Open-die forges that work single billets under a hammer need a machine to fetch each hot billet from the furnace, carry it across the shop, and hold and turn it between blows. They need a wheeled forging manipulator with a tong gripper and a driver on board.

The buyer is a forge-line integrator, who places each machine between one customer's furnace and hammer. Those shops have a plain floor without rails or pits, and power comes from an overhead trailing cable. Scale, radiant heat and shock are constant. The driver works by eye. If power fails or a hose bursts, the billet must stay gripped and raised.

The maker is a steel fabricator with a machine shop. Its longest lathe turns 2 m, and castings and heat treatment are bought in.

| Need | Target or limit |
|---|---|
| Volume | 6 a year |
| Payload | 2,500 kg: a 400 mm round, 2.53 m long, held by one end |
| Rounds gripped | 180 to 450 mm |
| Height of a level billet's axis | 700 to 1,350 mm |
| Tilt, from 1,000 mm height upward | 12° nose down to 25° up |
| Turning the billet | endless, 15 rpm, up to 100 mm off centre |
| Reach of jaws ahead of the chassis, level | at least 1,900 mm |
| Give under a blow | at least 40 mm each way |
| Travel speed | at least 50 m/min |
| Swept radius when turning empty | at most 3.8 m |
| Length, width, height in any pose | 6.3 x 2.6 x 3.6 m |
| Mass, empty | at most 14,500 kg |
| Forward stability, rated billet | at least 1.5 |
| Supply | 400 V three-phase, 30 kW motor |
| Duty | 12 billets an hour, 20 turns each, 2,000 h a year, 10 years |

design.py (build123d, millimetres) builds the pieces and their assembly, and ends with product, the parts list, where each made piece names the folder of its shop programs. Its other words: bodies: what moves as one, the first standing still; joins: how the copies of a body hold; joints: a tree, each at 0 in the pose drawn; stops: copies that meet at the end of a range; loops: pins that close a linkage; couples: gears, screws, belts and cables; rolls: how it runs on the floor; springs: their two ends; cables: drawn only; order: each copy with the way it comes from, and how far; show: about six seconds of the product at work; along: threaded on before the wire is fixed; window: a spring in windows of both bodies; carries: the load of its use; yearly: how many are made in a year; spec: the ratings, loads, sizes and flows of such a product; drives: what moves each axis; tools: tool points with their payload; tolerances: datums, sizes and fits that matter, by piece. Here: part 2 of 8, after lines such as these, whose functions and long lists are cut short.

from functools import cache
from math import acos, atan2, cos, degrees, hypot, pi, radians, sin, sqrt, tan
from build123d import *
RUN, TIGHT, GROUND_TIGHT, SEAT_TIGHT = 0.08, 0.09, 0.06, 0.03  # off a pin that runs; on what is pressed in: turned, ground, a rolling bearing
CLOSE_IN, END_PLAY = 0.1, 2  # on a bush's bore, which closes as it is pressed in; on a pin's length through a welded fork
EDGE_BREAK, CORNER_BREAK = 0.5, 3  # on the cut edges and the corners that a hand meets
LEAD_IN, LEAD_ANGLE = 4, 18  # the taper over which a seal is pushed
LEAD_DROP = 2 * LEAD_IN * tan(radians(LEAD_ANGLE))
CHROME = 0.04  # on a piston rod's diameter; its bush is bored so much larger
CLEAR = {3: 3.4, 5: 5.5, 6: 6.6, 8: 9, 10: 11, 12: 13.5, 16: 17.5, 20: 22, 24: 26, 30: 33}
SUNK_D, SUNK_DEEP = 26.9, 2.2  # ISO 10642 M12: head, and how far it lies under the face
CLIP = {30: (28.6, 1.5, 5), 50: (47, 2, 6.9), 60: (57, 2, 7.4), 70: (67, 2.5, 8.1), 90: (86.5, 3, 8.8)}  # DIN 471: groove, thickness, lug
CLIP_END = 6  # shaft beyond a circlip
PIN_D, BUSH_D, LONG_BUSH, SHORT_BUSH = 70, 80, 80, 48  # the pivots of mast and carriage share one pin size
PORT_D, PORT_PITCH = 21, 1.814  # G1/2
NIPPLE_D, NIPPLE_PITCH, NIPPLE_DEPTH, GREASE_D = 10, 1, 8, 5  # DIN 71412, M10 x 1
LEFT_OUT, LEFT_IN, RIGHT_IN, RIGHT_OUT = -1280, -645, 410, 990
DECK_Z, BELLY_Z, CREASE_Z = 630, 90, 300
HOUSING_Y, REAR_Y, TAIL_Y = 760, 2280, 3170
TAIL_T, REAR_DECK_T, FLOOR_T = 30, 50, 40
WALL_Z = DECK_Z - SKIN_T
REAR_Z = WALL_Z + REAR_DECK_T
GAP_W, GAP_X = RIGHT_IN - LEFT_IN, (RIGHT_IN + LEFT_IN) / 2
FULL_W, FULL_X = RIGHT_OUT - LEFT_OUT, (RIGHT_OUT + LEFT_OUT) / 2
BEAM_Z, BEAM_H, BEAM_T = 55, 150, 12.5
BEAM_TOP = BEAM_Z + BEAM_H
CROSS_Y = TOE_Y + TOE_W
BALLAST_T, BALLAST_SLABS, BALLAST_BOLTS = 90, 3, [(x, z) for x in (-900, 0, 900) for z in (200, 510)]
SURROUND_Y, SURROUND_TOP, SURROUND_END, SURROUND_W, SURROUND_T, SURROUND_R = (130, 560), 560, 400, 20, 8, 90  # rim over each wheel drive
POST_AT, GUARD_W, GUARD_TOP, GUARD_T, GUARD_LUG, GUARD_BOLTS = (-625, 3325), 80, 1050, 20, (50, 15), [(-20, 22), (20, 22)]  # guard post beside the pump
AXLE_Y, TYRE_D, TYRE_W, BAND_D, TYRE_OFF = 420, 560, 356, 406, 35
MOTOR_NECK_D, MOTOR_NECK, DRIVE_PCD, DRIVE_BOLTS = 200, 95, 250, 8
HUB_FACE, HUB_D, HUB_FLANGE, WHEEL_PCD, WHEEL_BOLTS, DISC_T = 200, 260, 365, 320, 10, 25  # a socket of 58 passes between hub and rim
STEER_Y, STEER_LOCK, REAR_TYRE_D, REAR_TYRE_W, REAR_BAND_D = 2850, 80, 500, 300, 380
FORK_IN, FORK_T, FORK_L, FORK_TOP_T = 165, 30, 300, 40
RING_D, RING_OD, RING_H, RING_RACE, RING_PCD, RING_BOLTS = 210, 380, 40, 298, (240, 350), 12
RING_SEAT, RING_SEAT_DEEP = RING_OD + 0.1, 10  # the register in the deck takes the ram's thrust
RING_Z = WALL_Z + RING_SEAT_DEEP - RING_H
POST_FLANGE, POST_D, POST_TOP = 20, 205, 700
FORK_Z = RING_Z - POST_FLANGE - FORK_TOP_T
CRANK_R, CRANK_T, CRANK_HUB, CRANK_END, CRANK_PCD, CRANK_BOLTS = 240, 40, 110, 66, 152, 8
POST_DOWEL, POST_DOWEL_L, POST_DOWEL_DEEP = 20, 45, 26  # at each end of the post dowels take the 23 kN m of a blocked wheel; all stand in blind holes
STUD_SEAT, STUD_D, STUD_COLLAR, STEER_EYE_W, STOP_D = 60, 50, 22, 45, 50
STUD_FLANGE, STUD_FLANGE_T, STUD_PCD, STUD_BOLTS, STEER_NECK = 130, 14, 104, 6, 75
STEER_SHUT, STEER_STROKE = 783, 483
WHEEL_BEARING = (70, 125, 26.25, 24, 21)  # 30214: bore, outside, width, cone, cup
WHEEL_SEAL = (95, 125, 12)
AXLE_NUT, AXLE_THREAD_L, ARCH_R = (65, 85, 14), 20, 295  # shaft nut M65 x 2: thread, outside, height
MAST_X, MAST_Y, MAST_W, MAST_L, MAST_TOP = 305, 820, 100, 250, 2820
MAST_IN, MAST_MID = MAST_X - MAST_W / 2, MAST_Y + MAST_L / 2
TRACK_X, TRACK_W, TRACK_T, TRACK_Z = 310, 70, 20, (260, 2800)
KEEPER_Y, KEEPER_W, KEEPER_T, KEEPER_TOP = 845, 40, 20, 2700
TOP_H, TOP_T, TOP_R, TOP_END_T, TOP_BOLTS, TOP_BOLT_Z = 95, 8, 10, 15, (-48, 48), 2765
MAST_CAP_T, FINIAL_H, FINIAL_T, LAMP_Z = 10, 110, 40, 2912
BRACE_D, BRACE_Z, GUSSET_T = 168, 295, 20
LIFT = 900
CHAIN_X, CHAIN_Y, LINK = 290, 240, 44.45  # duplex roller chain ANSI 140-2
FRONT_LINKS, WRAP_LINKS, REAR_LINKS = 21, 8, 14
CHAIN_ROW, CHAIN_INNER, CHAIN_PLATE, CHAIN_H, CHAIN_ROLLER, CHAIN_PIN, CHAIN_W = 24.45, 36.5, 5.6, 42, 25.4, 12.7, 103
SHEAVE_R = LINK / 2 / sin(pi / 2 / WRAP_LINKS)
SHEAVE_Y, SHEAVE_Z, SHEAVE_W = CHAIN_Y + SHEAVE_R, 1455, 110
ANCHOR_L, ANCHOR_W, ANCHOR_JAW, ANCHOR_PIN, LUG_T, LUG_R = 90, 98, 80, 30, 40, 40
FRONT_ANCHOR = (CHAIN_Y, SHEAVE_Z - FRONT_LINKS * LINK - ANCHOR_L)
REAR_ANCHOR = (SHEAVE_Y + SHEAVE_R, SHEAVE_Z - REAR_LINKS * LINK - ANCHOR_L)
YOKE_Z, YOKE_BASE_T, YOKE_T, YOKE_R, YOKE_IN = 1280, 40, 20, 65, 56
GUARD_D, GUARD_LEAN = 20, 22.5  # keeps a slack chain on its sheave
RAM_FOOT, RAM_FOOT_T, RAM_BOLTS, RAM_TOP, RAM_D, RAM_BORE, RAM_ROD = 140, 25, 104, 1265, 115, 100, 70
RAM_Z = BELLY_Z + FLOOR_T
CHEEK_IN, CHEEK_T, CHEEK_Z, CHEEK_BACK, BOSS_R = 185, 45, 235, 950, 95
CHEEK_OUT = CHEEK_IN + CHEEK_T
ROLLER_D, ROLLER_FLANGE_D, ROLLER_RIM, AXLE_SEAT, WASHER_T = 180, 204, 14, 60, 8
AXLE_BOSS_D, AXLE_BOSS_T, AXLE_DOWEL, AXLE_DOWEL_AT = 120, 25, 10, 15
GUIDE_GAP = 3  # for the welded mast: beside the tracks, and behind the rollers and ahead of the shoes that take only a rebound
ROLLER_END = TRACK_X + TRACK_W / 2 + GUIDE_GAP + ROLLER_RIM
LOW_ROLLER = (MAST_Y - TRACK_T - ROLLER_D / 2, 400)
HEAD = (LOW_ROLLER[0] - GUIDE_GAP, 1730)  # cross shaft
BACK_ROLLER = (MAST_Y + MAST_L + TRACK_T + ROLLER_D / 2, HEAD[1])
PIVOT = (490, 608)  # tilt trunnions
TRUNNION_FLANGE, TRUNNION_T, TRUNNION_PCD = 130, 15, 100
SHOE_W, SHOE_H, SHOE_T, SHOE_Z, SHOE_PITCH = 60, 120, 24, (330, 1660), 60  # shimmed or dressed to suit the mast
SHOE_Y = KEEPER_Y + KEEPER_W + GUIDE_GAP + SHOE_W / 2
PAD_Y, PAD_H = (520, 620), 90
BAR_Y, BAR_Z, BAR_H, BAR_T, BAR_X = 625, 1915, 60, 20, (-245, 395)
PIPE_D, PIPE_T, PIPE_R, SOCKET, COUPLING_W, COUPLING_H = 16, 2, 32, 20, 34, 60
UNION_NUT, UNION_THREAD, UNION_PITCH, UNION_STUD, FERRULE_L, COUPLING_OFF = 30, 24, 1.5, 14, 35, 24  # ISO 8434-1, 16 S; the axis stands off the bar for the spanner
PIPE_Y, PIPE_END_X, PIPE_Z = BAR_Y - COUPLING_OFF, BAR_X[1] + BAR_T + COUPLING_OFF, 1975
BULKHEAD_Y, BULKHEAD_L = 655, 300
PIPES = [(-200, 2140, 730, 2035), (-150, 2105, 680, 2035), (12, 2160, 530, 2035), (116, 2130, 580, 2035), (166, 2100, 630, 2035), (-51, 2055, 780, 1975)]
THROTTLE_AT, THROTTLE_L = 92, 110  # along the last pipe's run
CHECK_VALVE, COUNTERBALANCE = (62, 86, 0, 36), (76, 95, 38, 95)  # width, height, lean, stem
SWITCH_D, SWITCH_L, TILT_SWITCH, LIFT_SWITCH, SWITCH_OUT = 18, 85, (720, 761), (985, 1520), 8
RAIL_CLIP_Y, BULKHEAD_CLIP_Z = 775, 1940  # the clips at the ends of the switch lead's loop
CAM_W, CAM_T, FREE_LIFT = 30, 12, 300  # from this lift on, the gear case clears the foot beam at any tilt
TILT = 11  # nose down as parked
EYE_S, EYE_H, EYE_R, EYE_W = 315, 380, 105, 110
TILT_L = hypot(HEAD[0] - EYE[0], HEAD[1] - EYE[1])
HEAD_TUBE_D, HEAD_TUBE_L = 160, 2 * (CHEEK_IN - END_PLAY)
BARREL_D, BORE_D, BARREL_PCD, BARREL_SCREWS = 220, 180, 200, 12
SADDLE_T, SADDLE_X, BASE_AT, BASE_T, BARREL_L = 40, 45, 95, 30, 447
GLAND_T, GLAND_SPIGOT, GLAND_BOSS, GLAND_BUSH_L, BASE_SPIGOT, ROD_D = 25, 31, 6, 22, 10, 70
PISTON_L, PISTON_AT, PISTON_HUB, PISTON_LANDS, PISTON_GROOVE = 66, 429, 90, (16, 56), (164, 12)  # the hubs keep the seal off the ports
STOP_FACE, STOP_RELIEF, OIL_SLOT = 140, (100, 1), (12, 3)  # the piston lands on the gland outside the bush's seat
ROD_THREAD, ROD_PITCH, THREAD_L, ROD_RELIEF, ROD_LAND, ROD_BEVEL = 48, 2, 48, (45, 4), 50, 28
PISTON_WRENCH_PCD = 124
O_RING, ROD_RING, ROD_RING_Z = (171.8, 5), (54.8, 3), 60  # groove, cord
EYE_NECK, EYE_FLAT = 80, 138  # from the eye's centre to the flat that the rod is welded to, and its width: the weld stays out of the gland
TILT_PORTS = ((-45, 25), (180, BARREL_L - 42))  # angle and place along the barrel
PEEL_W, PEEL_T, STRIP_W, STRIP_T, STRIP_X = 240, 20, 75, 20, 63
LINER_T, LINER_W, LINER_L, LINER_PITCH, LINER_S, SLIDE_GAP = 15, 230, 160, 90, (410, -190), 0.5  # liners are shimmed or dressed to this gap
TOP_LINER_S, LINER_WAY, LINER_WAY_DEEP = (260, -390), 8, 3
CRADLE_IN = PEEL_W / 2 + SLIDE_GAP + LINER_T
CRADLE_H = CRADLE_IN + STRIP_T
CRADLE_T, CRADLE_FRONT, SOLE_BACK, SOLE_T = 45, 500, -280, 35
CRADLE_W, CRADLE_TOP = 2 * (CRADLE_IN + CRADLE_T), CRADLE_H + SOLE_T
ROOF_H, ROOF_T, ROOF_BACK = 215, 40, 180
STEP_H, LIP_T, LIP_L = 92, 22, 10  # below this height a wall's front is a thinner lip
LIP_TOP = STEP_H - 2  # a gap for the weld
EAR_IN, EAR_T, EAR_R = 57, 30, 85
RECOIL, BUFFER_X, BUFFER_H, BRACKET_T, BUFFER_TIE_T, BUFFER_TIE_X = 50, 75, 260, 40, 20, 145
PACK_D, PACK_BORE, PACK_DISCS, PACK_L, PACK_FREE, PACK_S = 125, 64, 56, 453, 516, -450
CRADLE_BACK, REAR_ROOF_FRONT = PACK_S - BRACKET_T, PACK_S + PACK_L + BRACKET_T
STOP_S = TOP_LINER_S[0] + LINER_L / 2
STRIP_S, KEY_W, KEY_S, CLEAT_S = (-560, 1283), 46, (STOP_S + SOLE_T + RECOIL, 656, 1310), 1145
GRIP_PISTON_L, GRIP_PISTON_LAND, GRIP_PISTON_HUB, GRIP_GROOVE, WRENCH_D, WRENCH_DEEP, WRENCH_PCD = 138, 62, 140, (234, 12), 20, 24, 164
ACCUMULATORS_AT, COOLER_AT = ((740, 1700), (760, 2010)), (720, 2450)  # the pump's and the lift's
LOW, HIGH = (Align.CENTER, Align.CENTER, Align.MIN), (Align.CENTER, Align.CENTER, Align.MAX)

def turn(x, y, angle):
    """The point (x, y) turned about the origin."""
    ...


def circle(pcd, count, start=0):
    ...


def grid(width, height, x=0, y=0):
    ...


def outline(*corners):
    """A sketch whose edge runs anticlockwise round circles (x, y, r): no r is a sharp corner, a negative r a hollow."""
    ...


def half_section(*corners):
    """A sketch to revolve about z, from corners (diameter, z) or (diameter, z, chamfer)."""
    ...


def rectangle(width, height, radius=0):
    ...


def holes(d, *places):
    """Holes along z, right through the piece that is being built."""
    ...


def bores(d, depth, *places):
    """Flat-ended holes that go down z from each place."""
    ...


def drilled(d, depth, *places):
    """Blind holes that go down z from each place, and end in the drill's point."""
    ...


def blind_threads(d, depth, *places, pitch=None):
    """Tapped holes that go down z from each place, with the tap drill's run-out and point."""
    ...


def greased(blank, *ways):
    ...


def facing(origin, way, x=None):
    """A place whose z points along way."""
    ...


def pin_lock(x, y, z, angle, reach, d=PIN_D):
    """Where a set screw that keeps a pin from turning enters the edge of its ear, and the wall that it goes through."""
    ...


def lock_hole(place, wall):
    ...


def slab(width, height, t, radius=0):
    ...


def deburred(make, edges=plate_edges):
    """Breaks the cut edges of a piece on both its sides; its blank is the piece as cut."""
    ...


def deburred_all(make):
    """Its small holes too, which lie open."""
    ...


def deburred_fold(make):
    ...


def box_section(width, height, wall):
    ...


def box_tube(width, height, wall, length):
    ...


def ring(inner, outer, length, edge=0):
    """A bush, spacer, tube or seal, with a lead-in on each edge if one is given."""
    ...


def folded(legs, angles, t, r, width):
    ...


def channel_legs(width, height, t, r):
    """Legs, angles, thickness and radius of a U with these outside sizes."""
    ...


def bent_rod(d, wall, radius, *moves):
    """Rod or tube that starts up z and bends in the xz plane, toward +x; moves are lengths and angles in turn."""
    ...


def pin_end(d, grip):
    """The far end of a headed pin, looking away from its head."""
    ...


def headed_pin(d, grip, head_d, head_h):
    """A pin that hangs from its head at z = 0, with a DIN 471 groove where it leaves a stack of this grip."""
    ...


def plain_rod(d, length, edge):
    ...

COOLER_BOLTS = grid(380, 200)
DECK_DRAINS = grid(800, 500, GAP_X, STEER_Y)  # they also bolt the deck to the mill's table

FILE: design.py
@deburred_all
def rear_deck_plate():
    with BuildPart() as deck:
        extrude(outline((LEFT_OUT, REAR_Y), (RIGHT_OUT, REAR_Y), (RIGHT_OUT, TAIL_Y + TAIL_T), (LEFT_OUT, TAIL_Y + TAIL_T)), REAR_DECK_T)
        fillet(deck.edges().filter_by(Axis.Z), CORNER_BREAK)
        with Locations((GAP_X, STEER_Y)):
            holes(RING_RACE + 16)
            holes(CLEAR[12], *circle(RING_PCD[1], RING_BOLTS))
        holes(CLEAR[8], *DECK_DRAINS)
        with Locations(COOLER_AT):
            blind_threads(10, 18, *[(x, y, REAR_DECK_T) for x, y in COOLER_BOLTS])
    return deck.part


def make_rear_deck():
    with BuildPart() as deck:
        add(rear_deck_plate())
        bores(RING_SEAT, RING_SEAT_DEEP, (GAP_X, STEER_Y, RING_SEAT_DEEP))
    return deck.part


@deburred
def make_ballast_slab():
    with BuildPart() as ballast:
        extrude(outline((-FULL_W / 2 + 80, BELLY_Z + 80, 80), (FULL_W / 2 - 80, BELLY_Z + 80, 80), (FULL_W / 2 - 30, REAR_Z - 30, 30), (-FULL_W / 2 + 30, REAR_Z - 30, 30)), BALLAST_T)
        holes(CLEAR[24], *BALLAST_BOLTS)
    return ballast.part


def make_guard_lug():
    with BuildPart() as lug:
        extrude(outline((-GUARD_W / 2, 0), (GUARD_W / 2, 0), (GUARD_W / 2, GUARD_LUG[0]), (-GUARD_W / 2, GUARD_LUG[0])), GUARD_LUG[1])
        holes(CLEAR[10], *GUARD_BOLTS)
    return lug.part


@deburred
def make_guard_post():
    with BuildPart() as post:
        extrude(outline((-GUARD_W / 2, 0), (GUARD_W / 2, 0), (GUARD_W / 2, GUARD_TOP - REAR_Z), (-GUARD_W / 2, GUARD_TOP - REAR_Z)), GUARD_T)
        holes(10, *GUARD_BOLTS)
    return post.part


@deburred
def make_drive_surround():
    (fore, rear), w, r = SURROUND_Y, SURROUND_W, SURROUND_R
    bends = [(rear - r, SURROUND_TOP - r), (fore + r, SURROUND_TOP - r)]
    with BuildPart() as rim:
        extrude(outline((rear, SURROUND_END), *[(*at, r) for at in bends], (fore, BEAM_TOP), (fore + w, BEAM_TOP), *[(*at, w - r) for at in bends[::-1]], (rear - w, SURROUND_END)), SURROUND_T)
    return rim.part


@deburred
def make_side_rib():
    return box_tube(60, 80, 5, WALL_Z - RAM_Z)


# ================================================================ wheels and steering
def make_wheel_drive_case():
    with BuildPart() as case:
        revolve(half_section((0, -MOTOR_NECK), (MOTOR_NECK_D, -MOTOR_NECK, 10), (MOTOR_NECK_D, 0), (300, 0), (300, 35), (240, 45), (240, 90), (160, 90), (160, 215), (200, 215), (200, 250), (0, 250)), Axis.Z)
        bores(20, 35, *[(x, y, 35) for x, y in circle(DRIVE_PCD, DRIVE_BOLTS, 22.5)])
    return case.part


def make_wheel_drive_hub():
    with BuildPart() as hub:
        revolve(half_section((160.1, 90.2), (HUB_D, 90.2), (HUB_D, HUB_FACE - 30), (HUB_FLANGE, HUB_FACE - 30), (HUB_FLANGE, HUB_FACE), (HUB_D, HUB_FACE), (HUB_D, 330, 12), (0, 330), (0, 250.2), (200.1, 250.2), (200.1, 214.8), (160.1, 214.8)), Axis.Z)
        holes(20, *circle(WHEEL_PCD, WHEEL_BOLTS))
    return hub.part


def make_front_rim():
    inner, far = BAND_D - 28, TYRE_OFF + TYRE_W
    with BuildPart() as rim:
        revolve(half_section((inner, TYRE_OFF), (BAND_D, TYRE_OFF), (BAND_D, far), (inner, far), (inner, HUB_FACE + DISC_T), (HUB_D + 0.3, HUB_FACE + DISC_T), (HUB_D + 0.3, HUB_FACE), (inner, HUB_FACE)), Axis.Z)
        holes(CLEAR[20], *circle(WHEEL_PCD, WHEEL_BOLTS))
    return rim.part


def tyre(d, band, width):
    with BuildPart() as part:
        revolve(half_section((band, -width / 2), (d, 12 - width / 2, 14), (d, width / 2 - 12, 14), (band, width / 2)), Axis.Z)
    return part.part


CUP_AT, HUB_END = REAR_TYRE_W / 2 - WHEEL_BEARING[2], REAR_TYRE_W / 2 + WHEEL_SEAL[2] + 0.5


def make_rear_rim():
    half = [(105, CUP_AT), (WHEEL_BEARING[1], CUP_AT), (WHEEL_BEARING[1], HUB_END), (170, HUB_END), (170, 20), (REAR_BAND_D - 28, 20), (REAR_BAND_D - 28, REAR_TYRE_W / 2), (REAR_BAND_D, REAR_TYRE_W / 2)]
    with BuildPart() as rim:
        revolve(half_section(*half, *[(d, -z) for d, z in half[::-1]]), Axis.Z)
    return rim.part


def make_axle_spacer():
    """Faced to suit the fork at assembly; the seal runs on it."""
    return ring(PIN_D + 0.3, WHEEL_SEAL[0], FORK_IN - REAR_TYRE_W / 2, 0.5)


SLEEVE_L = 2 * (REAR_TYRE_W / 2 - WHEEL_BEARING[3])


def make_bearing_sleeve():
    """The axle's nut clamps both cones against it; it is faced to leave the wheel 0.05 of play."""
    return ring(PIN_D + 0.3, 84, SLEEVE_L, 0.5)


REAR_GRIP = 2 * (FORK_IN + FORK_T)


def make_rear_axle():
    thread, shank, shoulder, end = AXLE_NUT[0], PIN_D - RUN, 6 - REAR_GRIP, -REAR_GRIP - AXLE_THREAD_L
    with BuildPart() as axle:
        revolve(half_section((0, 12), (90, 12, 2), (90, 0, 0.5), (shank, 0), (shank, shoulder, 1), (thread - 3, shoulder), (thread - 3, shoulder - 4), (thread, shoulder - 4), (thread, end, 2), (0, end)), Axis.Z)
    return axle.part


FORK_LOCK = pin_lock(0, 0, FORK_T / 2, -90, 80)


@deburred
def make_fork_leg():
    drop = FORK_Z - REAR_TYRE_D / 2
    with BuildPart() as leg:
        extrude(outline((0, 0, 80), (FORK_L / 2, drop), (-FORK_L / 2, drop)), FORK_T)
        holes(PIN_D)
        lock_hole(*FORK_LOCK)
    return leg.part


CRANK_DOWELS, FORK_DOWELS = circle(CRANK_PCD, CRANK_BOLTS, 180 / CRANK_BOLTS), circle(RING_PCD[0], RING_BOLTS // 2, 180 / RING_BOLTS)


@deburred
def make_fork_top():
    with BuildPart() as top:
        extrude(rectangle(2 * (FORK_IN + FORK_T) + 30, FORK_L + 20, 15), FORK_TOP_T)
        holes(CLEAR[12], *circle(RING_PCD[0], RING_BOLTS))
        drilled(POST_DOWEL, POST_DOWEL_DEEP, *[(x, y, FORK_TOP_T) for x, y in FORK_DOWELS])
    return top.part


POST_H = POST_TOP - RING_Z + POST_FLANGE


def make_steering_post():
    pilot = POST_FLANGE + RING_H - 5
    with BuildPart() as post:
        revolve(half_section((80, 0, 1), (280, 0, 1), (280, POST_FLANGE, 1), (RING_D - 0.1, POST_FLANGE), (RING_D - 0.1, pilot, 2), (POST_D, pilot), (POST_D, POST_H, 1), (80, POST_H, 1)), Axis.Z)
        holes(CLEAR[12], *circle(RING_PCD[0], RING_BOLTS))
        blind_threads(16, 28, *[(x, y, POST_H) for x, y in circle(CRANK_PCD, CRANK_BOLTS)])
        holes(POST_DOWEL, *FORK_DOWELS)
        drilled(POST_DOWEL, POST_DOWEL_DEEP, *[(x, y, POST_H) for x, y in CRANK_DOWELS])
    return post.part


def make_slewing_outer_ring():
    with BuildPart() as outer:
        revolve(half_section((RING_RACE + 0.5, 0), (RING_OD, 0, 2), (RING_OD, RING_H, 2), (RING_RACE + 0.5, RING_H), (RING_RACE + 0.2, RING_H / 2 + 11), (RING_RACE + 22.2, RING_H / 2), (RING_RACE + 0.2, RING_H / 2 - 11)), Axis.Z)
        holes(12, *circle(RING_PCD[1], RING_BOLTS))
    return outer.part


def make_slewing_inner_ring():
    with BuildPart() as inner:
        revolve(half_section((RING_D, 0, 2), (RING_RACE - 0.5, 0), (RING_RACE, RING_H / 2 - 11), (RING_RACE + 22, RING_H / 2), (RING_RACE, RING_H / 2 + 11), (RING_RACE - 0.5, RING_H), (RING_D, RING_H, 2)), Axis.Z)
        holes(12, *circle(RING_PCD[0], RING_BOLTS))
    return inner.part


STUD_HOLES = circle(STUD_PCD, STUD_BOLTS)


@deburred_all
def make_steering_crank():
    with BuildPart() as crank:
        extrude(outline((0, 0, CRANK_HUB), (0, CRANK_R, CRANK_END)), CRANK_T)
        holes(CLEAR[16], *circle(CRANK_PCD, CRANK_BOLTS))
        holes(POST_DOWEL, *CRANK_DOWELS)
        with Locations((0, CRANK_R)):
            holes(STUD_SEAT)
            holes(12, *STUD_HOLES)
    return crank.part


def make_steering_anchor():
    top = POST_TOP + CRANK_T - REAR_Z
    with BuildPart() as anchor:
        add(ring(STUD_SEAT, 2 * CRANK_END, top, 1))
        blind_threads(12, 26, *[(x, y, top) for x, y in STUD_HOLES])
    return anchor.part


def make_steering_stop():
    return plain_rod(STOP_D, POST_TOP + CRANK_T - REAR_Z, 0)


STUD_GROOVE = STUD_COLLAR + STEER_EYE_W + 1


def make_steering_stud():
    """Its spigot takes the ram's thrust, its bolted flange the moment."""
    groove, t, _ = CLIP[STUD_D]
    seat, journal, top = STUD_SEAT - 0.03, STUD_D - RUN, STUD_GROOVE + t + 0.15
    with BuildPart() as stud:
        revolve(half_section((0, 2 - CRANK_T), (seat, 2 - CRANK_T, 2), (seat, 0), (STUD_FLANGE, 0, 0.5), (STUD_FLANGE, STUD_FLANGE_T, 1), (66, STUD_FLANGE_T), (66, STUD_COLLAR, 1), (journal, STUD_COLLAR),
                             (journal, STUD_GROOVE), (groove, STUD_GROOVE), (groove, top), (journal, top), (journal, top + CLIP_END, 2), (0, top + CLIP_END)), Axis.Z)
        holes(CLEAR[12], *STUD_HOLES)
    return stud.part


def steering_eye(z, way):
    with BuildPart() as eye:
        with Locations(Location((0, 0, z), (0, 90, 0))):
            Cylinder(48, STEER_EYE_W)
        with Locations((0, 0, z + way * (STEER_NECK / 2 + 2))):
            Box(STEER_EYE_W, 64, STEER_NECK + 4)
        with Locations(Location((0, 0, z), (0, 90, 0))):
            Hole(STUD_D / 2 + 0.05)
    return eye.part


def make_steering_barrel():
    front = STEER_SHUT - 80
    with BuildPart() as barrel:
        revolve(half_section((0, STEER_NECK), (RAM_D, STEER_NECK, 3), (RAM_D, front, 3), (56.1, front), (56.1, 165 + STEER_STROKE), (RAM_BORE, 165 + STEER_STROKE), (RAM_BORE, 95), (0, 95)), Axis.Z)
        add(steering_eye(0, 1))
    return barrel.part


def make_steering_rod():
    with BuildPart() as rod:
        revolve(half_section((0, 95), (RAM_BORE - 0.1, 95), (RAM_BORE - 0.1, 165), (56, 165), (56, STEER_SHUT - STEER_NECK), (0, STEER_SHUT - STEER_NECK)), Axis.Z)
        add(steering_eye(STEER_SHUT, -1))
    return rod.part


# ================================================================ mast and lift
def make_upright():
    with BuildPart() as upright:
        extrude(box_section(MAST_W, MAST_L, BEAM_T), MAST_TOP - BEAM_TOP)
        bores(12, BEAM_T, *[facing((-MAST_W / 2, y, TOP_BOLT_Z - BEAM_TOP), (-1, 0, 0)) for y in TOP_BOLTS])
    return upright.part


@deburred
def make_track_bar():
    return slab(TRACK_W, TRACK_T, TRACK_Z[1] - TRACK_Z[0])


def make_keeper_bar():
    return slab(KEEPER_T, KEEPER_W, KEEPER_TOP - TRACK_Z[0])


def make_lift_cam():
    """The lift switch sees it from the free lift to the top."""
    return slab(CAM_T, CAM_W, LIFT - FREE_LIFT + 20)


def make_mast_cap():
    return slab(MAST_W, MAST_L, MAST_CAP_T, 15)


def make_lamp_bracket():
    with BuildPart() as lug:
        extrude(outline((-TRACK_W / 2, 0), (TRACK_W / 2, 0), (TRACK_W / 2 - 10, FINIAL_H - 10, 10), (10 - TRACK_W / 2, FINIAL_H - 10, 10)), FINIAL_T)
        holes(12, (0, LAMP_Z - MAST_TOP - MAST_CAP_T))  # takes a work lamp
    return lug.part


def make_mast_lamp():
    with BuildPart() as lamp:
        revolve(half_section((0, -25), (12, -25), (12, 0), (50, 0), (90, 22), (90, 38), (60, 48), (0, 50)), Axis.Z)
    return lamp.part


TOP_LEGS, TOP_L = channel_legs(MAST_L, TOP_H, TOP_T, TOP_R), 2 * (MAST_IN - TOP_END_T)


@deburred_fold
def make_top_beam():
    with BuildPart() as beam:
        add(folded(*TOP_LEGS, TOP_L))
        with Locations((0, TOP_L / 2)):
            Box(56, 60, 2 * TOP_T, mode=Mode.SUBTRACT)  # notch in the rear flange
    return beam.part


def make_top_beam_end():
    with BuildPart() as end:
        extrude(rectangle(MAST_L, TOP_H, 5), TOP_END_T)
        holes(CLEAR[12], *[(y, TOP_BOLT_Z - MAST_TOP + TOP_H / 2) for y in TOP_BOLTS])
    return end.part


def make_brace_tube():
    return ring(BRACE_D - 16, BRACE_D, -LEFT_IN - MAST_X - MAST_W / 2)


def make_left_gusset():
    foot, mast = BRACE_Z + BRACE_D / 2, -MAST_X - MAST_W / 2
    with BuildPart() as gusset:
        extrude(outline((LEFT_IN, foot), (mast, foot), (mast, 495), (-560, 580), (LEFT_IN, 580)), GUSSET_T)
    return gusset.part


def make_right_gusset():
    return slab(RIGHT_IN - MAST_X - MAST_W / 2, 180, GUSSET_T)


def make_rest_pad():
    return slab(60, 100, CHEEK_Z - BEAM_TOP)


def make_chain_lug():
    with BuildPart() as lug:
        extrude(outline((CROSS_Y + 20, BEAM_TOP), (CROSS_Y + BEAM_H - 10, BEAM_TOP), (*FRONT_ANCHOR, LUG_R)), LUG_T)
        holes(ANCHOR_PIN + 0.5, FRONT_ANCHOR)
    return lug.part


RAM_FLOOR = RAM_TOP - RAM_Z - 75 - LIFT / 2 - 80  # where the piston rests


def make_lift_barrel():
    top = RAM_TOP - RAM_Z
    with BuildPart() as barrel:
        extrude(rectangle(RAM_FOOT, RAM_FOOT, 12), RAM_FOOT_T)
        revolve(half_section((0, 0), (RAM_D, 0), (RAM_D, top, 3), (RAM_ROD + 0.1, top), (RAM_ROD + 0.1, top - 75), (RAM_BORE, top - 75), (RAM_BORE, RAM_FLOOR), (0, RAM_FLOOR)), Axis.Z)
        with Locations((0, RAM_D / 2 + 10, 330)):
            Box(45, 40, 70)  # hose-burst valve
        holes(CLEAR[16], *grid(RAM_BOLTS, RAM_BOLTS))
    return barrel.part


def make_lift_rod():
    top = YOKE_Z - RAM_Z
    with BuildPart() as rod:
        revolve(half_section((0, RAM_FLOOR), (RAM_BORE - 0.1, RAM_FLOOR), (RAM_BORE - 0.1, RAM_FLOOR + 80), (RAM_ROD, RAM_FLOOR + 80), (RAM_ROD, top, 1), (0, top)), Axis.Z)
        bores(20, 40, (0, 0, top))
    return rod.part


def make_yoke_base():
    with BuildPart() as base:
        extrude(rectangle(2 * (YOKE_IN + YOKE_T), 2 * YOKE_R), YOKE_BASE_T)
        holes(CLEAR[20])
    return base.part

GUARD_AT = turn(0, SHEAVE_R + (CHAIN_H + GUARD_D) / 2 + 0.5, -GUARD_LEAN)
YOKE_LOCK = pin_lock(0, 0, YOKE_T / 2, 170, YOKE_R)


def make_yoke_cheek():
    drop = SHEAVE_Z - YOKE_Z - YOKE_BASE_T
    with BuildPart() as cheek:
        extrude(outline((-YOKE_R, -drop), (YOKE_R, -drop), (*GUARD_AT, 16), (0, 0, YOKE_R)), YOKE_T)
        holes(PIN_D)
        lock_hole(*YOKE_LOCK)
    return cheek.part


def make_chain_guard():
    return plain_rod(GUARD_D, 2 * YOKE_IN, 0)


def make_sheave():
    tread, drum = round(2 * SHEAVE_R - CHAIN_ROLLER - 0.2, 1), 176
    ribs = [c for row in (SHEAVE_W / 2 - CHAIN_ROW, SHEAVE_W / 2 + CHAIN_ROW) for c in ((drum, row - 11), (tread, row - 11), (tread, row + 11), (drum, row + 11))]
    with BuildPart() as sheave:
        revolve(half_section((BUSH_D, 0, 1), (drum, 0, 1), *ribs, (drum, SHEAVE_W, 1), (BUSH_D, SHEAVE_W, 1)), Axis.Z)
    return sheave.part


SHEAVE_GRIP = 2 * (YOKE_IN + YOKE_T) + END_PLAY
SHEAVE_PIN, SHEAVE_WAY = (PIN_D, SHEAVE_GRIP, 85, 8), (Pos(0, 0, 8), 8 + YOKE_IN + YOKE_T)


def make_sheave_pin():
    return greased(headed_pin(*SHEAVE_PIN), SHEAVE_WAY)


def bush(bore, outside, length):
    return ring(bore + CLOSE_IN, outside + TIGHT, length, 1)


def make_long_bush():
    return bush(PIN_D, BUSH_D, LONG_BUSH)


def make_short_bush():
    return bush(PIN_D, BUSH_D, SHORT_BUSH)


def chain_length(pins, first):
    """Links between these pins; inner links alternate with outer ones, and the first inner one has this number."""
    pins = [Vector(*pin) for pin in pins]
    places = [Location((a + b) / 2, (0, 0, degrees(atan2(b.Y - a.Y, b.X - a.X)))) for a, b in zip(pins, pins[1:])]
    ends, edge = [(-LINK / 2, 0), (LINK / 2, 0)], CHAIN_ROW + CHAIN_INNER / 2 + 0.3
    with BuildPart() as inner:
        for z in (-CHAIN_INNER / 2, CHAIN_INNER / 2 - CHAIN_PLATE):
            with BuildSketch(Plane.XY.offset(z)):
                SlotCenterToCenter(LINK, CHAIN_H)
            extrude(amount=CHAIN_PLATE)
        with Locations(*ends):
            Cylinder(CHAIN_ROLLER / 2, CHAIN_INNER)
        holes(CHAIN_PIN + 0.1, *ends)
    links = [inner.part.solid().moved(place * Pos(0, 0, row)) for place in places[first::2] for row in (-CHAIN_ROW, CHAIN_ROW)]
    for k in range(1 - first, len(places), 2):
        with BuildPart() as outer:
            for z, t in ((-edge - CHAIN_PLATE, CHAIN_PLATE), (-CHAIN_PLATE, 2 * CHAIN_PLATE), (edge, CHAIN_PLATE)):
                with BuildSketch(Plane.XY.offset(z)):
                    SlotCenterToCenter(LINK, CHAIN_H - 5)
                extrude(amount=t)
            with Locations(*ends[k == 0:]):
                Cylinder(CHAIN_PIN / 2, CHAIN_W)
        links.append(outer.part.solid().moved(places[k]))
    return Part(Compound(links).wrapped)


# Each lift chain is one bought length. The front fall and the arc on the sheave keep their shape and are drawn link by link;
# the two lengths that grow and shrink as the sheave rises are drawn as strands among the cables
def make_chain_front_fall():
    return chain_length([(-SHEAVE_R, -k * LINK) for k in range(FRONT_LINKS, -1, -1)], 0)


def make_chain_arc():
    return chain_length([turn(-SHEAVE_R, 0, -180 * k / WRAP_LINKS) for k in range(WRAP_LINKS + 1)], 1)


def make_chain_anchor():
    with BuildPart() as anchor:
        extrude(outline((0, 0, 32), (0, ANCHOR_L, 20)), ANCHOR_W / 2, both=True)
        Box(80, 2 * (LUG_R + 10), LUG_T + 2.5, mode=Mode.SUBTRACT)
        with Locations(*[(0, 0, hand * ANCHOR_W / 2) for hand in (-1, 1)]):
            Box(80, 70, ANCHOR_W - ANCHOR_JAW, mode=Mode.SUBTRACT)
        with Locations((0, ANCHOR_L, -CHAIN_ROW), (0, ANCHOR_L, CHAIN_ROW)):
            Box(80, CHAIN_H + 6, CHAIN_INNER + 0.6, mode=Mode.SUBTRACT)
        with Locations((0, ANCHOR_L)):
            Cylinder(CHAIN_PIN / 2, CHAIN_W)
        holes(ANCHOR_PIN)
    return anchor.part


ANCHOR_GRIP = ANCHOR_JAW + 0.5


def make_anchor_pin():
    return headed_pin(ANCHOR_PIN, ANCHOR_GRIP, 42, 10)


# ================================================================ carriage
SHOE_HOLES = [(SHOE_Y, z + k * SHOE_PITCH / 2) for z in SHOE_Z for k in (-1, 1)]
TRUNNION_HOLES, CHEEK_LOCK = circle(TRUNNION_PCD, 4, 45), pin_lock(*HEAD, CHEEK_T / 2, 160, BOSS_R)


@deburred
def make_carriage_cheek():
    top = HEAD[1] + BOSS_R
    with BuildPart() as cheek:
        dip = [(MAST_Y + MAST_L + 5, top + 20, -45), (MAST_Y + 5, top + 20, -45), (MAST_Y - 45, top)]  # clears the top beam when the rams end the lift
        extrude(outline((580, CHEEK_Z), (CHEEK_BACK, CHEEK_Z), (CHEEK_BACK + 80, 1400, -80), (*BACK_ROLLER, BOSS_R), *dip, (*HEAD, BOSS_R), (*PIVOT, 85)), CHEEK_T)
        holes(PIN_D, HEAD, PIVOT)
        lock_hole(*CHEEK_LOCK)
        holes(AXLE_SEAT, LOW_ROLLER, BACK_ROLLER)
        holes(CLEAR[12], *SHOE_HOLES)
        holes(SWITCH_D, TILT_SWITCH, LIFT_SWITCH)
        with Locations(PIVOT):
            holes(12, *TRUNNION_HOLES)
            holes(30, *[turn(-s, 0, TILT) for s, _ in liner_holes(LINER_S[1])])  # to the rear liners' screws
    return cheek.part


AXLE_CROSS = facing((0, AXLE_BOSS_D / 2, AXLE_DOWEL_AT), (0, 1, 0))


def make_axle_boss():
    """Bored with its cheek; the dowel's hole is reamed through boss and axle together."""
    with BuildPart() as boss:
        add(ring(AXLE_SEAT, AXLE_BOSS_D, AXLE_BOSS_T))
        bores(AXLE_DOWEL, AXLE_BOSS_D, AXLE_CROSS)
    return boss.part


def make_roller_spacer():
    return ring(PIN_D + 0.3, 110, AXLE_BOSS_T, 0.5)


@deburred
def make_upper_tie():
    return slab(2 * CHEEK_IN, 220, 30)


@deburred
def make_lower_tie():
    return slab(2 * CHEEK_IN, 180, 40)


def make_anchor_pad():
    return slab(PAD_Y[1] - PAD_Y[0], PAD_H, CHAIN_X - LUG_T / 2 - CHEEK_OUT)


def make_carriage_lug():
    with BuildPart() as lug:
        extrude(outline((*REAR_ANCHOR, LUG_R), (PAD_Y[1], REAR_ANCHOR[1] - PAD_H / 2), (PAD_Y[1], REAR_ANCHOR[1] + PAD_H / 2)), LUG_T)
        holes(ANCHOR_PIN + 0.5, REAR_ANCHOR)
    return lug.part


def make_guide_shoe():
    with BuildPart() as shoe:
        extrude(rectangle(SHOE_W, SHOE_H), SHOE_T)
        holes(12, (0, -SHOE_PITCH / 2), (0, SHOE_PITCH / 2))
    return shoe.part


ROLLER_L = ROLLER_END - CHEEK_OUT - AXLE_BOSS_T - 0.5


def make_mast_roller():
    """Its outer face on z = 0; the two flanges straddle the track bar."""
    far = ROLLER_RIM + TRACK_W + 2 * GUIDE_GAP
    with BuildPart() as roller:
        revolve(half_section((BUSH_D, 0, 1), (ROLLER_FLANGE_D, 0, 2), (ROLLER_FLANGE_D, ROLLER_RIM, EDGE_BREAK), (ROLLER_D, ROLLER_RIM), (ROLLER_D, far), (ROLLER_FLANGE_D, far, EDGE_BREAK),
                             (ROLLER_FLANGE_D, far + ROLLER_RIM, 2), (110, far + ROLLER_RIM), (110, ROLLER_L, 1), (BUSH_D, ROLLER_L, 1)), Axis.Z)
    return roller.part


ROLLER_WAY, AXLE_SEAT_L = (Pos(0, 0, 10), 20 + LONG_BUSH / 2), AXLE_BOSS_T + CHEEK_T - 1
AXLE_HOLE = Pos(0, 0, -ROLLER_L - 1 - AXLE_BOSS_T) * AXLE_CROSS


def roller_axle_blank():
    shoulder, seat = -ROLLER_L - 1, AXLE_SEAT + GROUND_TIGHT
    with BuildPart() as axle:
        revolve(half_section((0, 10), (100, 10, 2), (100, 0, 0.5), (PIN_D - RUN, 0), (PIN_D - RUN, shoulder, 1), (seat, shoulder), (seat, shoulder - AXLE_SEAT_L, 2), (0, shoulder - AXLE_SEAT_L)), Axis.Z)
    return axle.part


def make_roller_axle():
    with BuildPart() as axle:
        add(greased(roller_axle_blank(), ROLLER_WAY))
        bores(AXLE_DOWEL, AXLE_BOSS_D, AXLE_HOLE)
    return axle.part


CROSS_GRIP = 2 * ROLLER_END + WASHER_T + 0.8
CROSS_PIN, CROSS_WAYS = (PIN_D, CROSS_GRIP, 100, 10), (ROLLER_WAY, (pin_end(PIN_D, CROSS_GRIP), 28 + LONG_BUSH / 2))


def make_roller_washer():
    """Faced to suit the carriage at assembly."""
    return ring(PIN_D + 0.3, 100, WASHER_T)


def make_cross_shaft():
    return greased(headed_pin(*CROSS_PIN), *CROSS_WAYS)


TRUNNION_TIP = CRADLE_IN + 2 - CHEEK_OUT
TRUNNION_WAY = (Pos(0, 0, TRUNNION_T), TRUNNION_T + CHEEK_T + SHORT_BUSH / 2)


def trunnion_blank():
    with BuildPart() as trunnion:
        revolve(half_section((0, TRUNNION_T), (TRUNNION_FLANGE, TRUNNION_T, 1), (TRUNNION_FLANGE, 0, 0.5), (PIN_D - RUN, 0), (PIN_D - RUN, TRUNNION_TIP, 2), (0, TRUNNION_TIP)), Axis.Z)
        holes(CLEAR[12], *TRUNNION_HOLES)
    return trunnion.part


def make_trunnion():
    return greased(trunnion_blank(), TRUNNION_WAY)


def make_pipe_post():
    top = HEAD[1] + BOSS_R
    with BuildPart() as post:
        extrude(outline((HEAD[0], top), (HEAD[0] + 60, top), (BAR_Y + BAR_T + 30, BAR_Z + BAR_H), (BAR_Y + BAR_T, BAR_Z + BAR_H), (BAR_Y + BAR_T, BAR_Z)), BAR_T)
    return post.part


def make_pipe_bar():
    return slab(BAR_T, BAR_H, BAR_X[1] - BAR_X[0])


BULKHEAD_CLIP = facing((BULKHEAD_L / 2, BULKHEAD_CLIP_Z - BAR_Z - BAR_H, BAR_T / 2), (1, 0, 0), (0, 0, -1))


def make_pipe_bulkhead():
    with BuildPart() as bulkhead:
        extrude(rectangle(BULKHEAD_L, 2 * BAR_H, 8), BAR_T)
        blind_threads(5, 12, BULKHEAD_CLIP)
    return bulkhead.part


def make_pipe_coupling():
    """The pipe's end seats on z = 0, under its union nut; the body's foot, toward +y, is welded on, and a hose screws on below."""
    with BuildPart() as coupling:
        with BuildSketch():
            RegularPolygon(UNION_NUT / 2, 6, major_radius=False)
        extrude(amount=SOCKET)
        with Locations((0, -COUPLING_W / 2)):
            Box(COUPLING_W, COUPLING_W / 2 + COUPLING_OFF, COUPLING_H - SOCKET - UNION_STUD, align=(Align.CENTER, Align.MIN, Align.MAX))
        Cylinder(UNION_THREAD / 2, COUPLING_H - SOCKET, align=HIGH)
        bores(PIPE_D, SOCKET, (0, 0, SOCKET))
        holes(PIPE_D - 2 * PIPE_T)
    return coupling.part


def pipe_moves(k):
    """Lengths and angles of pipe k, from its riser to its far end."""
    x, top, y, z = PIPES[k]
    return top - PIPE_Z - PIPE_R, 90, hypot(PIPE_END_X - x, y - PIPE_Y) - 2 * PIPE_R, 90, top - z - PIPE_R


def throttle_moves():
    """The last pipe is in two lengths, one each side of the throttle valve; each starts upright."""
    rise, _, run, _, drop = pipe_moves(-1)
    return (rise, 90, THROTTLE_AT + SOCKET - PIPE_R), (drop, 90, run + PIPE_R - THROTTLE_AT - THROTTLE_L + SOCKET)


def make_motor_feed_pipe():
    return bent_rod(PIPE_D, PIPE_T, PIPE_R, *pipe_moves(0))


def make_motor_return_pipe():
    return bent_rod(PIPE_D, PIPE_T, PIPE_R, *pipe_moves(1))


def make_tilt_up_pipe():
    return bent_rod(PIPE_D, PIPE_T, PIPE_R, *pipe_moves(2))


def make_grip_open_pipe():
    return bent_rod(PIPE_D, PIPE_T, PIPE_R, *pipe_moves(3))


def make_grip_close_pipe():
    return bent_rod(PIPE_D, PIPE_T, PIPE_R, *pipe_moves(4))


def make_tilt_down_elbow():
    return bent_rod(PIPE_D, PIPE_T, PIPE_R, *throttle_moves()[0])


def make_tilt_down_pipe():
    return bent_rod(PIPE_D, PIPE_T, PIPE_R, *throttle_moves()[1])


def make_throttle_valve():
    with BuildPart() as valve:
        revolve(half_section((PIPE_D, 0), (25, 0), (25, 20), (36, 28), (36, THROTTLE_L - 28), (25, THROTTLE_L - 20), (25, THROTTLE_L), (PIPE_D, THROTTLE_L),
                             (PIPE_D, THROTTLE_L - SOCKET), (10, THROTTLE_L - SOCKET), (10, SOCKET), (PIPE_D, SOCKET)), Axis.Z)
    return valve.part


def swivel_nut():
    """Screws on to a coupling, whose lower end is on z = 0."""
    with BuildPart() as nut:
        with BuildSketch(Plane.XY.offset(UNION_STUD - 2)):
            RegularPolygon(UNION_NUT / 2, 6, major_radius=False)
        extrude(amount=-20)
        bores(UNION_THREAD, UNION_STUD - 2, (0, 0, UNION_STUD - 2))
    return nut.part


def make_hose_end():
    with BuildPart() as end:
        add(swivel_nut())
        revolve(half_section((0, 0), (18, 0), (18, -12), (26, -12, 1), (26, -FERRULE_L, 1), (0, -FERRULE_L)), Axis.Z)
        holes(PIPE_D - 2 * PIPE_T)
    return end.part


def hung_valve(width, height, lean, stem):
    """A valve block that hangs under a coupling by its swivel nut; its bore is left out"""
    with BuildPart() as valve:
        add(swivel_nut())
        Cylinder(11, 24, align=HIGH)
        with Locations(Location((0, 0, -18), (0, -lean, 0))):
            Cylinder(10, stem + 2, align=HIGH)
            with Locations((0, 0, -stem)):
                Box(width, 36, height, align=HIGH)
            with Locations(Location((-width / 2, 0, -stem - height / 2), (0, 90, 0))):
                Cylinder(10, 60)
    return valve.part


def stand_pipe(flats, length, lean, stem):
    """A steel stem that hangs under a coupling by its swivel nut, with a union for the hose; its bore is left out"""
    with BuildPart() as pipe:
        add(swivel_nut())
        Cylinder(11, 24, align=HIGH)
        knee = Location((0, 0, -18), (0, -lean, 0))
        with Locations(knee):
            Cylinder(PIPE_D / 2, stem + 2, align=HIGH)
            with Locations((0, 0, -stem)):
                Cylinder(12, length, align=HIGH)
        with BuildSketch(Plane(knee * Pos(0, 0, -stem - 0.2 * length))):
            RegularPolygon(flats / 2, 6, major_radius=False)
        extrude(amount=-0.6 * length)
    return pipe.part


def valve_outlet(_, height, lean, stem):
    return Location((0, 0, -18), (0, -lean, 0)) * Location((0, 0, -stem - height), (180, 0, 0))


def valve_pilot(width, height, lean, stem):
    return Location((0, 0, -18), (0, -lean, 0)) * Location((-width / 2 - 30, 0, -stem - height / 2), (0, -90, 0))


def make_check_valve():
    return hung_valve(*CHECK_VALVE)


def make_counterbalance_valve():
    return hung_valve(*COUNTERBALANCE)


# ================================================================ tilt cylinder
BARREL_HOLES = circle(BARREL_PCD, BARREL_SCREWS, 15)


def port_place(angle, z, d=BARREL_D):
    return facing((*turn(0, d / 2 - 1.5, -angle), z), (*turn(0, 1, -angle), 0))


def port(angle, z, d=BARREL_D):
    """A G1/2 port with its spot face, through a barrel's wall."""
    with Locations(port_place(angle, z, d)):
        Cylinder(17, 3, align=LOW, mode=Mode.SUBTRACT)
        Cylinder(PORT_D / 2, (BARREL_D - BORE_D) / 2 + 1, align=HIGH, mode=Mode.SUBTRACT)


HEAD_NIPPLE = facing((0, HEAD_TUBE_D / 2, HEAD_TUBE_L / 2), (0, 1, 0))


def make_head_tube():
    with BuildPart() as tube:
        revolve(half_section((BUSH_D, 0, 1), (HEAD_TUBE_D, 0, 2), (HEAD_TUBE_D, HEAD_TUBE_L, 2), (BUSH_D, HEAD_TUBE_L, 1), (BUSH_D, HEAD_TUBE_L - SHORT_BUSH), (76, HEAD_TUBE_L - SHORT_BUSH), (76, SHORT_BUSH), (BUSH_D, SHORT_BUSH)), Axis.Z)
        bores(NIPPLE_D, HEAD_TUBE_D / 2, HEAD_NIPPLE)
    return tube.part


def make_saddle():
    with BuildPart() as saddle:
        with BuildSketch():
            Polygon((-84, 15), (84, 15), (84, BASE_AT), (-84, BASE_AT), align=None)
            Circle(HEAD_TUBE_D / 2, mode=Mode.SUBTRACT)
        extrude(amount=SADDLE_T)
    return saddle.part


def make_cylinder_base():
    with BuildPart() as base:
        revolve(half_section((0, 0), (BARREL_D, 0, 2), (BARREL_D, BASE_T, 6), (BORE_D - 0.3, BASE_T), (BORE_D - 0.3, BASE_T + BASE_SPIGOT, 1), (0, BASE_T + BASE_SPIGOT)), Axis.Z)
    return base.part


def make_tilt_barrel():
    with BuildPart() as barrel:
        revolve(half_section((BORE_D, 0, 1), (BARREL_D, 0, 6), (BARREL_D, BARREL_L, 1), (BORE_D, BARREL_L, 2)), Axis.Z)
        blind_threads(10, 22, *[(x, y, BARREL_L) for x, y in BARREL_HOLES])
        for angle, z in TILT_PORTS:
            port(angle, z)
    return barrel.part


def spigot(length, bore=BORE_D, seal=O_RING, back_up=0):
    """Corners of a cover's spigot with its O-ring groove, from the flange at z = 0 downward."""
    d, (groove, cord) = bore - RUN, seal
    end = GROOVE_Z - back_up - 1.3 * cord
    return (d, 0), (d, GROOVE_Z), (groove, GROOVE_Z), (groove, end), (d, end), (d, -length, 2)


GROOVE_Z = -7
O_RING_Z = GROOVE_Z - 0.65 * O_RING[1]
ROD_SEAL, ROD_SEAL_Z, WIPER, WIPER_Z = (ROD_D, 85, 10), -5, (ROD_D, 78, 6), 20


def make_gland():
    bore, top, seat = ROD_D + 0.4, GLAND_T + GLAND_BOSS, GLAND_BUSH_L - GLAND_SPIGOT
    relief = [(STOP_RELIEF[0] + 2, -GLAND_SPIGOT), (STOP_RELIEF[0], STOP_RELIEF[1] - GLAND_SPIGOT), (BUSH_D, STOP_RELIEF[1] - GLAND_SPIGOT, 1)]
    grooves = [c for z, (_, d, w) in ((ROD_SEAL_Z, ROD_SEAL), (WIPER_Z, WIPER)) for c in ((bore, z), (d, z), (d, z + w + 1), (bore, z + w + 1))]
    with BuildPart() as gland:
        revolve(half_section((bore, top, 1), (130, top, 2), (130, GLAND_T), (BARREL_D, GLAND_T, 2), (BARREL_D, 0, 1), *spigot(GLAND_SPIGOT), *relief, (BUSH_D, seat), (bore, seat), *grooves), Axis.Z)
        holes(CLEAR[10], *BARREL_HOLES)
    return gland.part


def make_gland_bush():
    return bush(ROD_D + CHROME, BUSH_D, GLAND_BUSH_L - 1)


PISTON_LOCK = facing((0, PISTON_HUB / 2, PISTON_LANDS[0] / 2), (0, 1, 0))
PISTON_PIN_HOLES = [facing((x, y, PISTON_LANDS[0]), (0, 0, -1)) for x, y in circle(PISTON_WRENCH_PCD, 4, 45)]
PISTON_SEAL_Z = (sum(PISTON_LANDS) - PISTON_GROOVE[1]) / 2


def piston_blank():
    (groove, width), (rear, fore), d, plain, low = PISTON_GROOVE, PISTON_LANDS, BORE_D - 0.15, ROD_LAND + RUN, PISTON_SEAL_Z
    outside = [(PISTON_HUB, 0, 1), (PISTON_HUB, rear), (d, rear, 2), (d, low), (groove, low), (groove, low + width), (d, low + width), (d, fore, 2), (STOP_FACE, fore), (STOP_FACE, PISTON_L, 1)]
    inside = [(plain, PISTON_L, 1), (plain, ROD_RING_Z + 2), (ROD_RING[0], ROD_RING_Z + 2), (ROD_RING[0], ROD_RING_Z - 2), (plain, ROD_RING_Z - 2), (plain, THREAD_L + 1), (ROD_THREAD, THREAD_L + 1), (ROD_THREAD, 0, 1)]
    with BuildPart() as piston:
        revolve(half_section(*outside, *inside), Axis.Z)
    return piston.part


def make_piston():
    """A pin wrench in its back draws it against the rod's shoulder with 2.5 kN m, and a set screw in the rear hub locks it; an O-ring in the front hub seals the thread."""
    with BuildPart() as piston:
        add(piston_blank())
        drilled(WRENCH_D, WRENCH_DEEP, *PISTON_PIN_HOLES)
        bores(8, PISTON_HUB / 2, PISTON_LOCK)
        with BuildSketch(Plane.XY.offset(PISTON_L)):  # lets the oil in under the stop face
            with PolarLocations(STOP_FACE / 2, 2):
                SlotCenterToCenter(STOP_FACE - PISTON_HUB, OIL_SLOT[0])
        extrude(amount=-OIL_SLOT[1], mode=Mode.SUBTRACT)
    return piston.part


TILT_ROD_L = round(TILT_L - EYE_NECK - PISTON_AT, 1)


def make_tilt_rod():
    """The piston's O-ring passes clear over the thread and rides up a lead-in to its land; a second lead-in opens the gland's seals."""
    (relief, width), d, end = ROD_RELIEF, ROD_D - RUN, THREAD_L + 1
    land = [(ROD_THREAD, end + width), (ROD_LAND, end + width + LEAD_IN * (ROD_LAND - ROD_THREAD) / LEAD_DROP), (ROD_LAND, PISTON_L)]
    with BuildPart() as rod:
        revolve(half_section((0, 1), (ROD_THREAD, 1, 2), (ROD_THREAD, end), (relief, end), (relief, end + width), *land, (d - LEAD_DROP, PISTON_L), (d, PISTON_L + LEAD_IN),
                             (d, TILT_ROD_L, ROD_BEVEL), (0, TILT_ROD_L)), Axis.Z)  # the weld to the eye fills the bevel
    return rod.part


@deburred
def make_rod_eye():
    with BuildPart() as eye:
        extrude(outline((-EYE_FLAT / 2, -EYE_NECK), (EYE_FLAT / 2, -EYE_NECK), (0, 0, EYE_R)), EYE_W)
        holes(BUSH_D)
    return eye.part


EYE_GRIP = 2 * (EAR_IN + EAR_T) + END_PLAY
EYE_PIN_SIZES, EYE_WAY = (PIN_D, EYE_GRIP, 110, 18), (Pos(0, 0, 18), 18 + EAR_IN + EAR_T)


def make_eye_pin():
    return greased(headed_pin(*EYE_PIN_SIZES), EYE_WAY)


# ================================================================ cradle and buffers
def sunk_holes(t, *places):
    with Locations(*[(x, y, t) for x, y in places]):
        CounterSinkHole(CLEAR[12] / 2, SUNK_D / 2 + SUNK_DEEP, counter_sink_angle=90)


def liner_holes(*centres):
    return [(s + k * LINER_PITCH / 2, 0) for s in centres for k in (-1, 1)]


def cradle_wall(hand):
    """Sketched in (s, h), or with h turned over for the other hand, so that both are countersunk from above."""
    corners = [(CRADLE_BACK, 0), (SOLE_BACK, -CRADLE_H), (CRADLE_FRONT - LIP_L, -CRADLE_H), (CRADLE_FRONT - LIP_L, STEP_H), (CRADLE_FRONT, STEP_H), (CRADLE_FRONT, ROOF_H),
               (ROOF_BACK, ROOF_H), (REAR_ROOF_FRONT + 20, CRADLE_H), (CRADLE_BACK, CRADLE_H)]
    with BuildPart() as wall:
        extrude(outline(*[(s, hand * h) for s, h in corners[::hand]]), CRADLE_T)
        holes(BUSH_D)
        sunk_holes(CRADLE_T, *liner_holes(*LINER_S))
    return wall.part


@deburred
def make_left_cradle_wall():
    return cradle_wall(1)


@deburred
def make_right_cradle_wall():
    return cradle_wall(-1)


def make_cradle_lip():
    return slab(LIP_T, LIP_TOP + CRADLE_H, LIP_L)


def cradle_plate(rear, front, width, *liners):
    """It backs these liners, with a grease nipple behind the middle of each."""
    with BuildPart() as plate:
        extrude(outline((rear, -width / 2), (front, -width / 2), (front, width / 2), (rear, width / 2)), SOLE_T)
        sunk_holes(SOLE_T, *liner_holes(*liners))
        holes(NIPPLE_D, *[(s, 0) for s in liners])
    return plate.part


@deburred
def make_cradle_sole():
    return cradle_plate(SOLE_BACK, CRADLE_FRONT, CRADLE_W, *LINER_S)


@deburred
def make_cradle_rear_roof():
    return cradle_plate(CRADLE_BACK, REAR_ROOF_FRONT, CRADLE_W, TOP_LINER_S[1])


def make_cradle_bridge():
    """Carries the front top liner."""
    return cradle_plate(STOP_S - LINER_L, STOP_S, 2 * CRADLE_IN, TOP_LINER_S[0])


def make_recoil_stop():
    """The key block meets its tongue at the end of the recoil."""
    edge, tip = PEEL_W / 2 + STRIP_T + 3, PEEL_W / 2 + 3
    half = [(KEY_W / 2 - 1, tip), (KEY_W / 2 - 1, edge), (CRADLE_IN, edge), (CRADLE_IN, ROOF_H)]
    with BuildPart() as stop:
        extrude(outline(*half, *[(-x, h) for x, h in half[::-1]]), SOLE_T)
    return stop.part


@deburred
def make_cradle_roof():
    with BuildPart() as roof:
        extrude(rectangle(CRADLE_FRONT - ROOF_BACK, CRADLE_W), ROOF_T)
        with BuildSketch():  # to the screws and the nipple of the liner beneath
            with Locations((TOP_LINER_S[0] - LINER_PITCH / 2 - (CRADLE_FRONT + ROOF_BACK) / 2, 0)):
                SlotCenterToCenter(2 * LINER_PITCH, 50)
        extrude(amount=ROOF_T, mode=Mode.SUBTRACT)
    return roof.part


EAR_LOCK = pin_lock(EYE_S, EYE_H, EAR_T / 2, 150, EAR_R)


def make_cradle_ear():
    foot = ROOF_H + ROOF_T
    with BuildPart() as ear:
        extrude(outline((ROOF_BACK + 10, foot), (400, foot), (EYE_S, EYE_H, EAR_R)), EAR_T)
        holes(PIN_D, (EYE_S, EYE_H))
        lock_hole(*EAR_LOCK)
    return ear.part


BUFFERS = [(-BUFFER_X, BUFFER_H), (BUFFER_X, BUFFER_H)]


BRACKET_TOP = BUFFER_H + PACK_D / 2
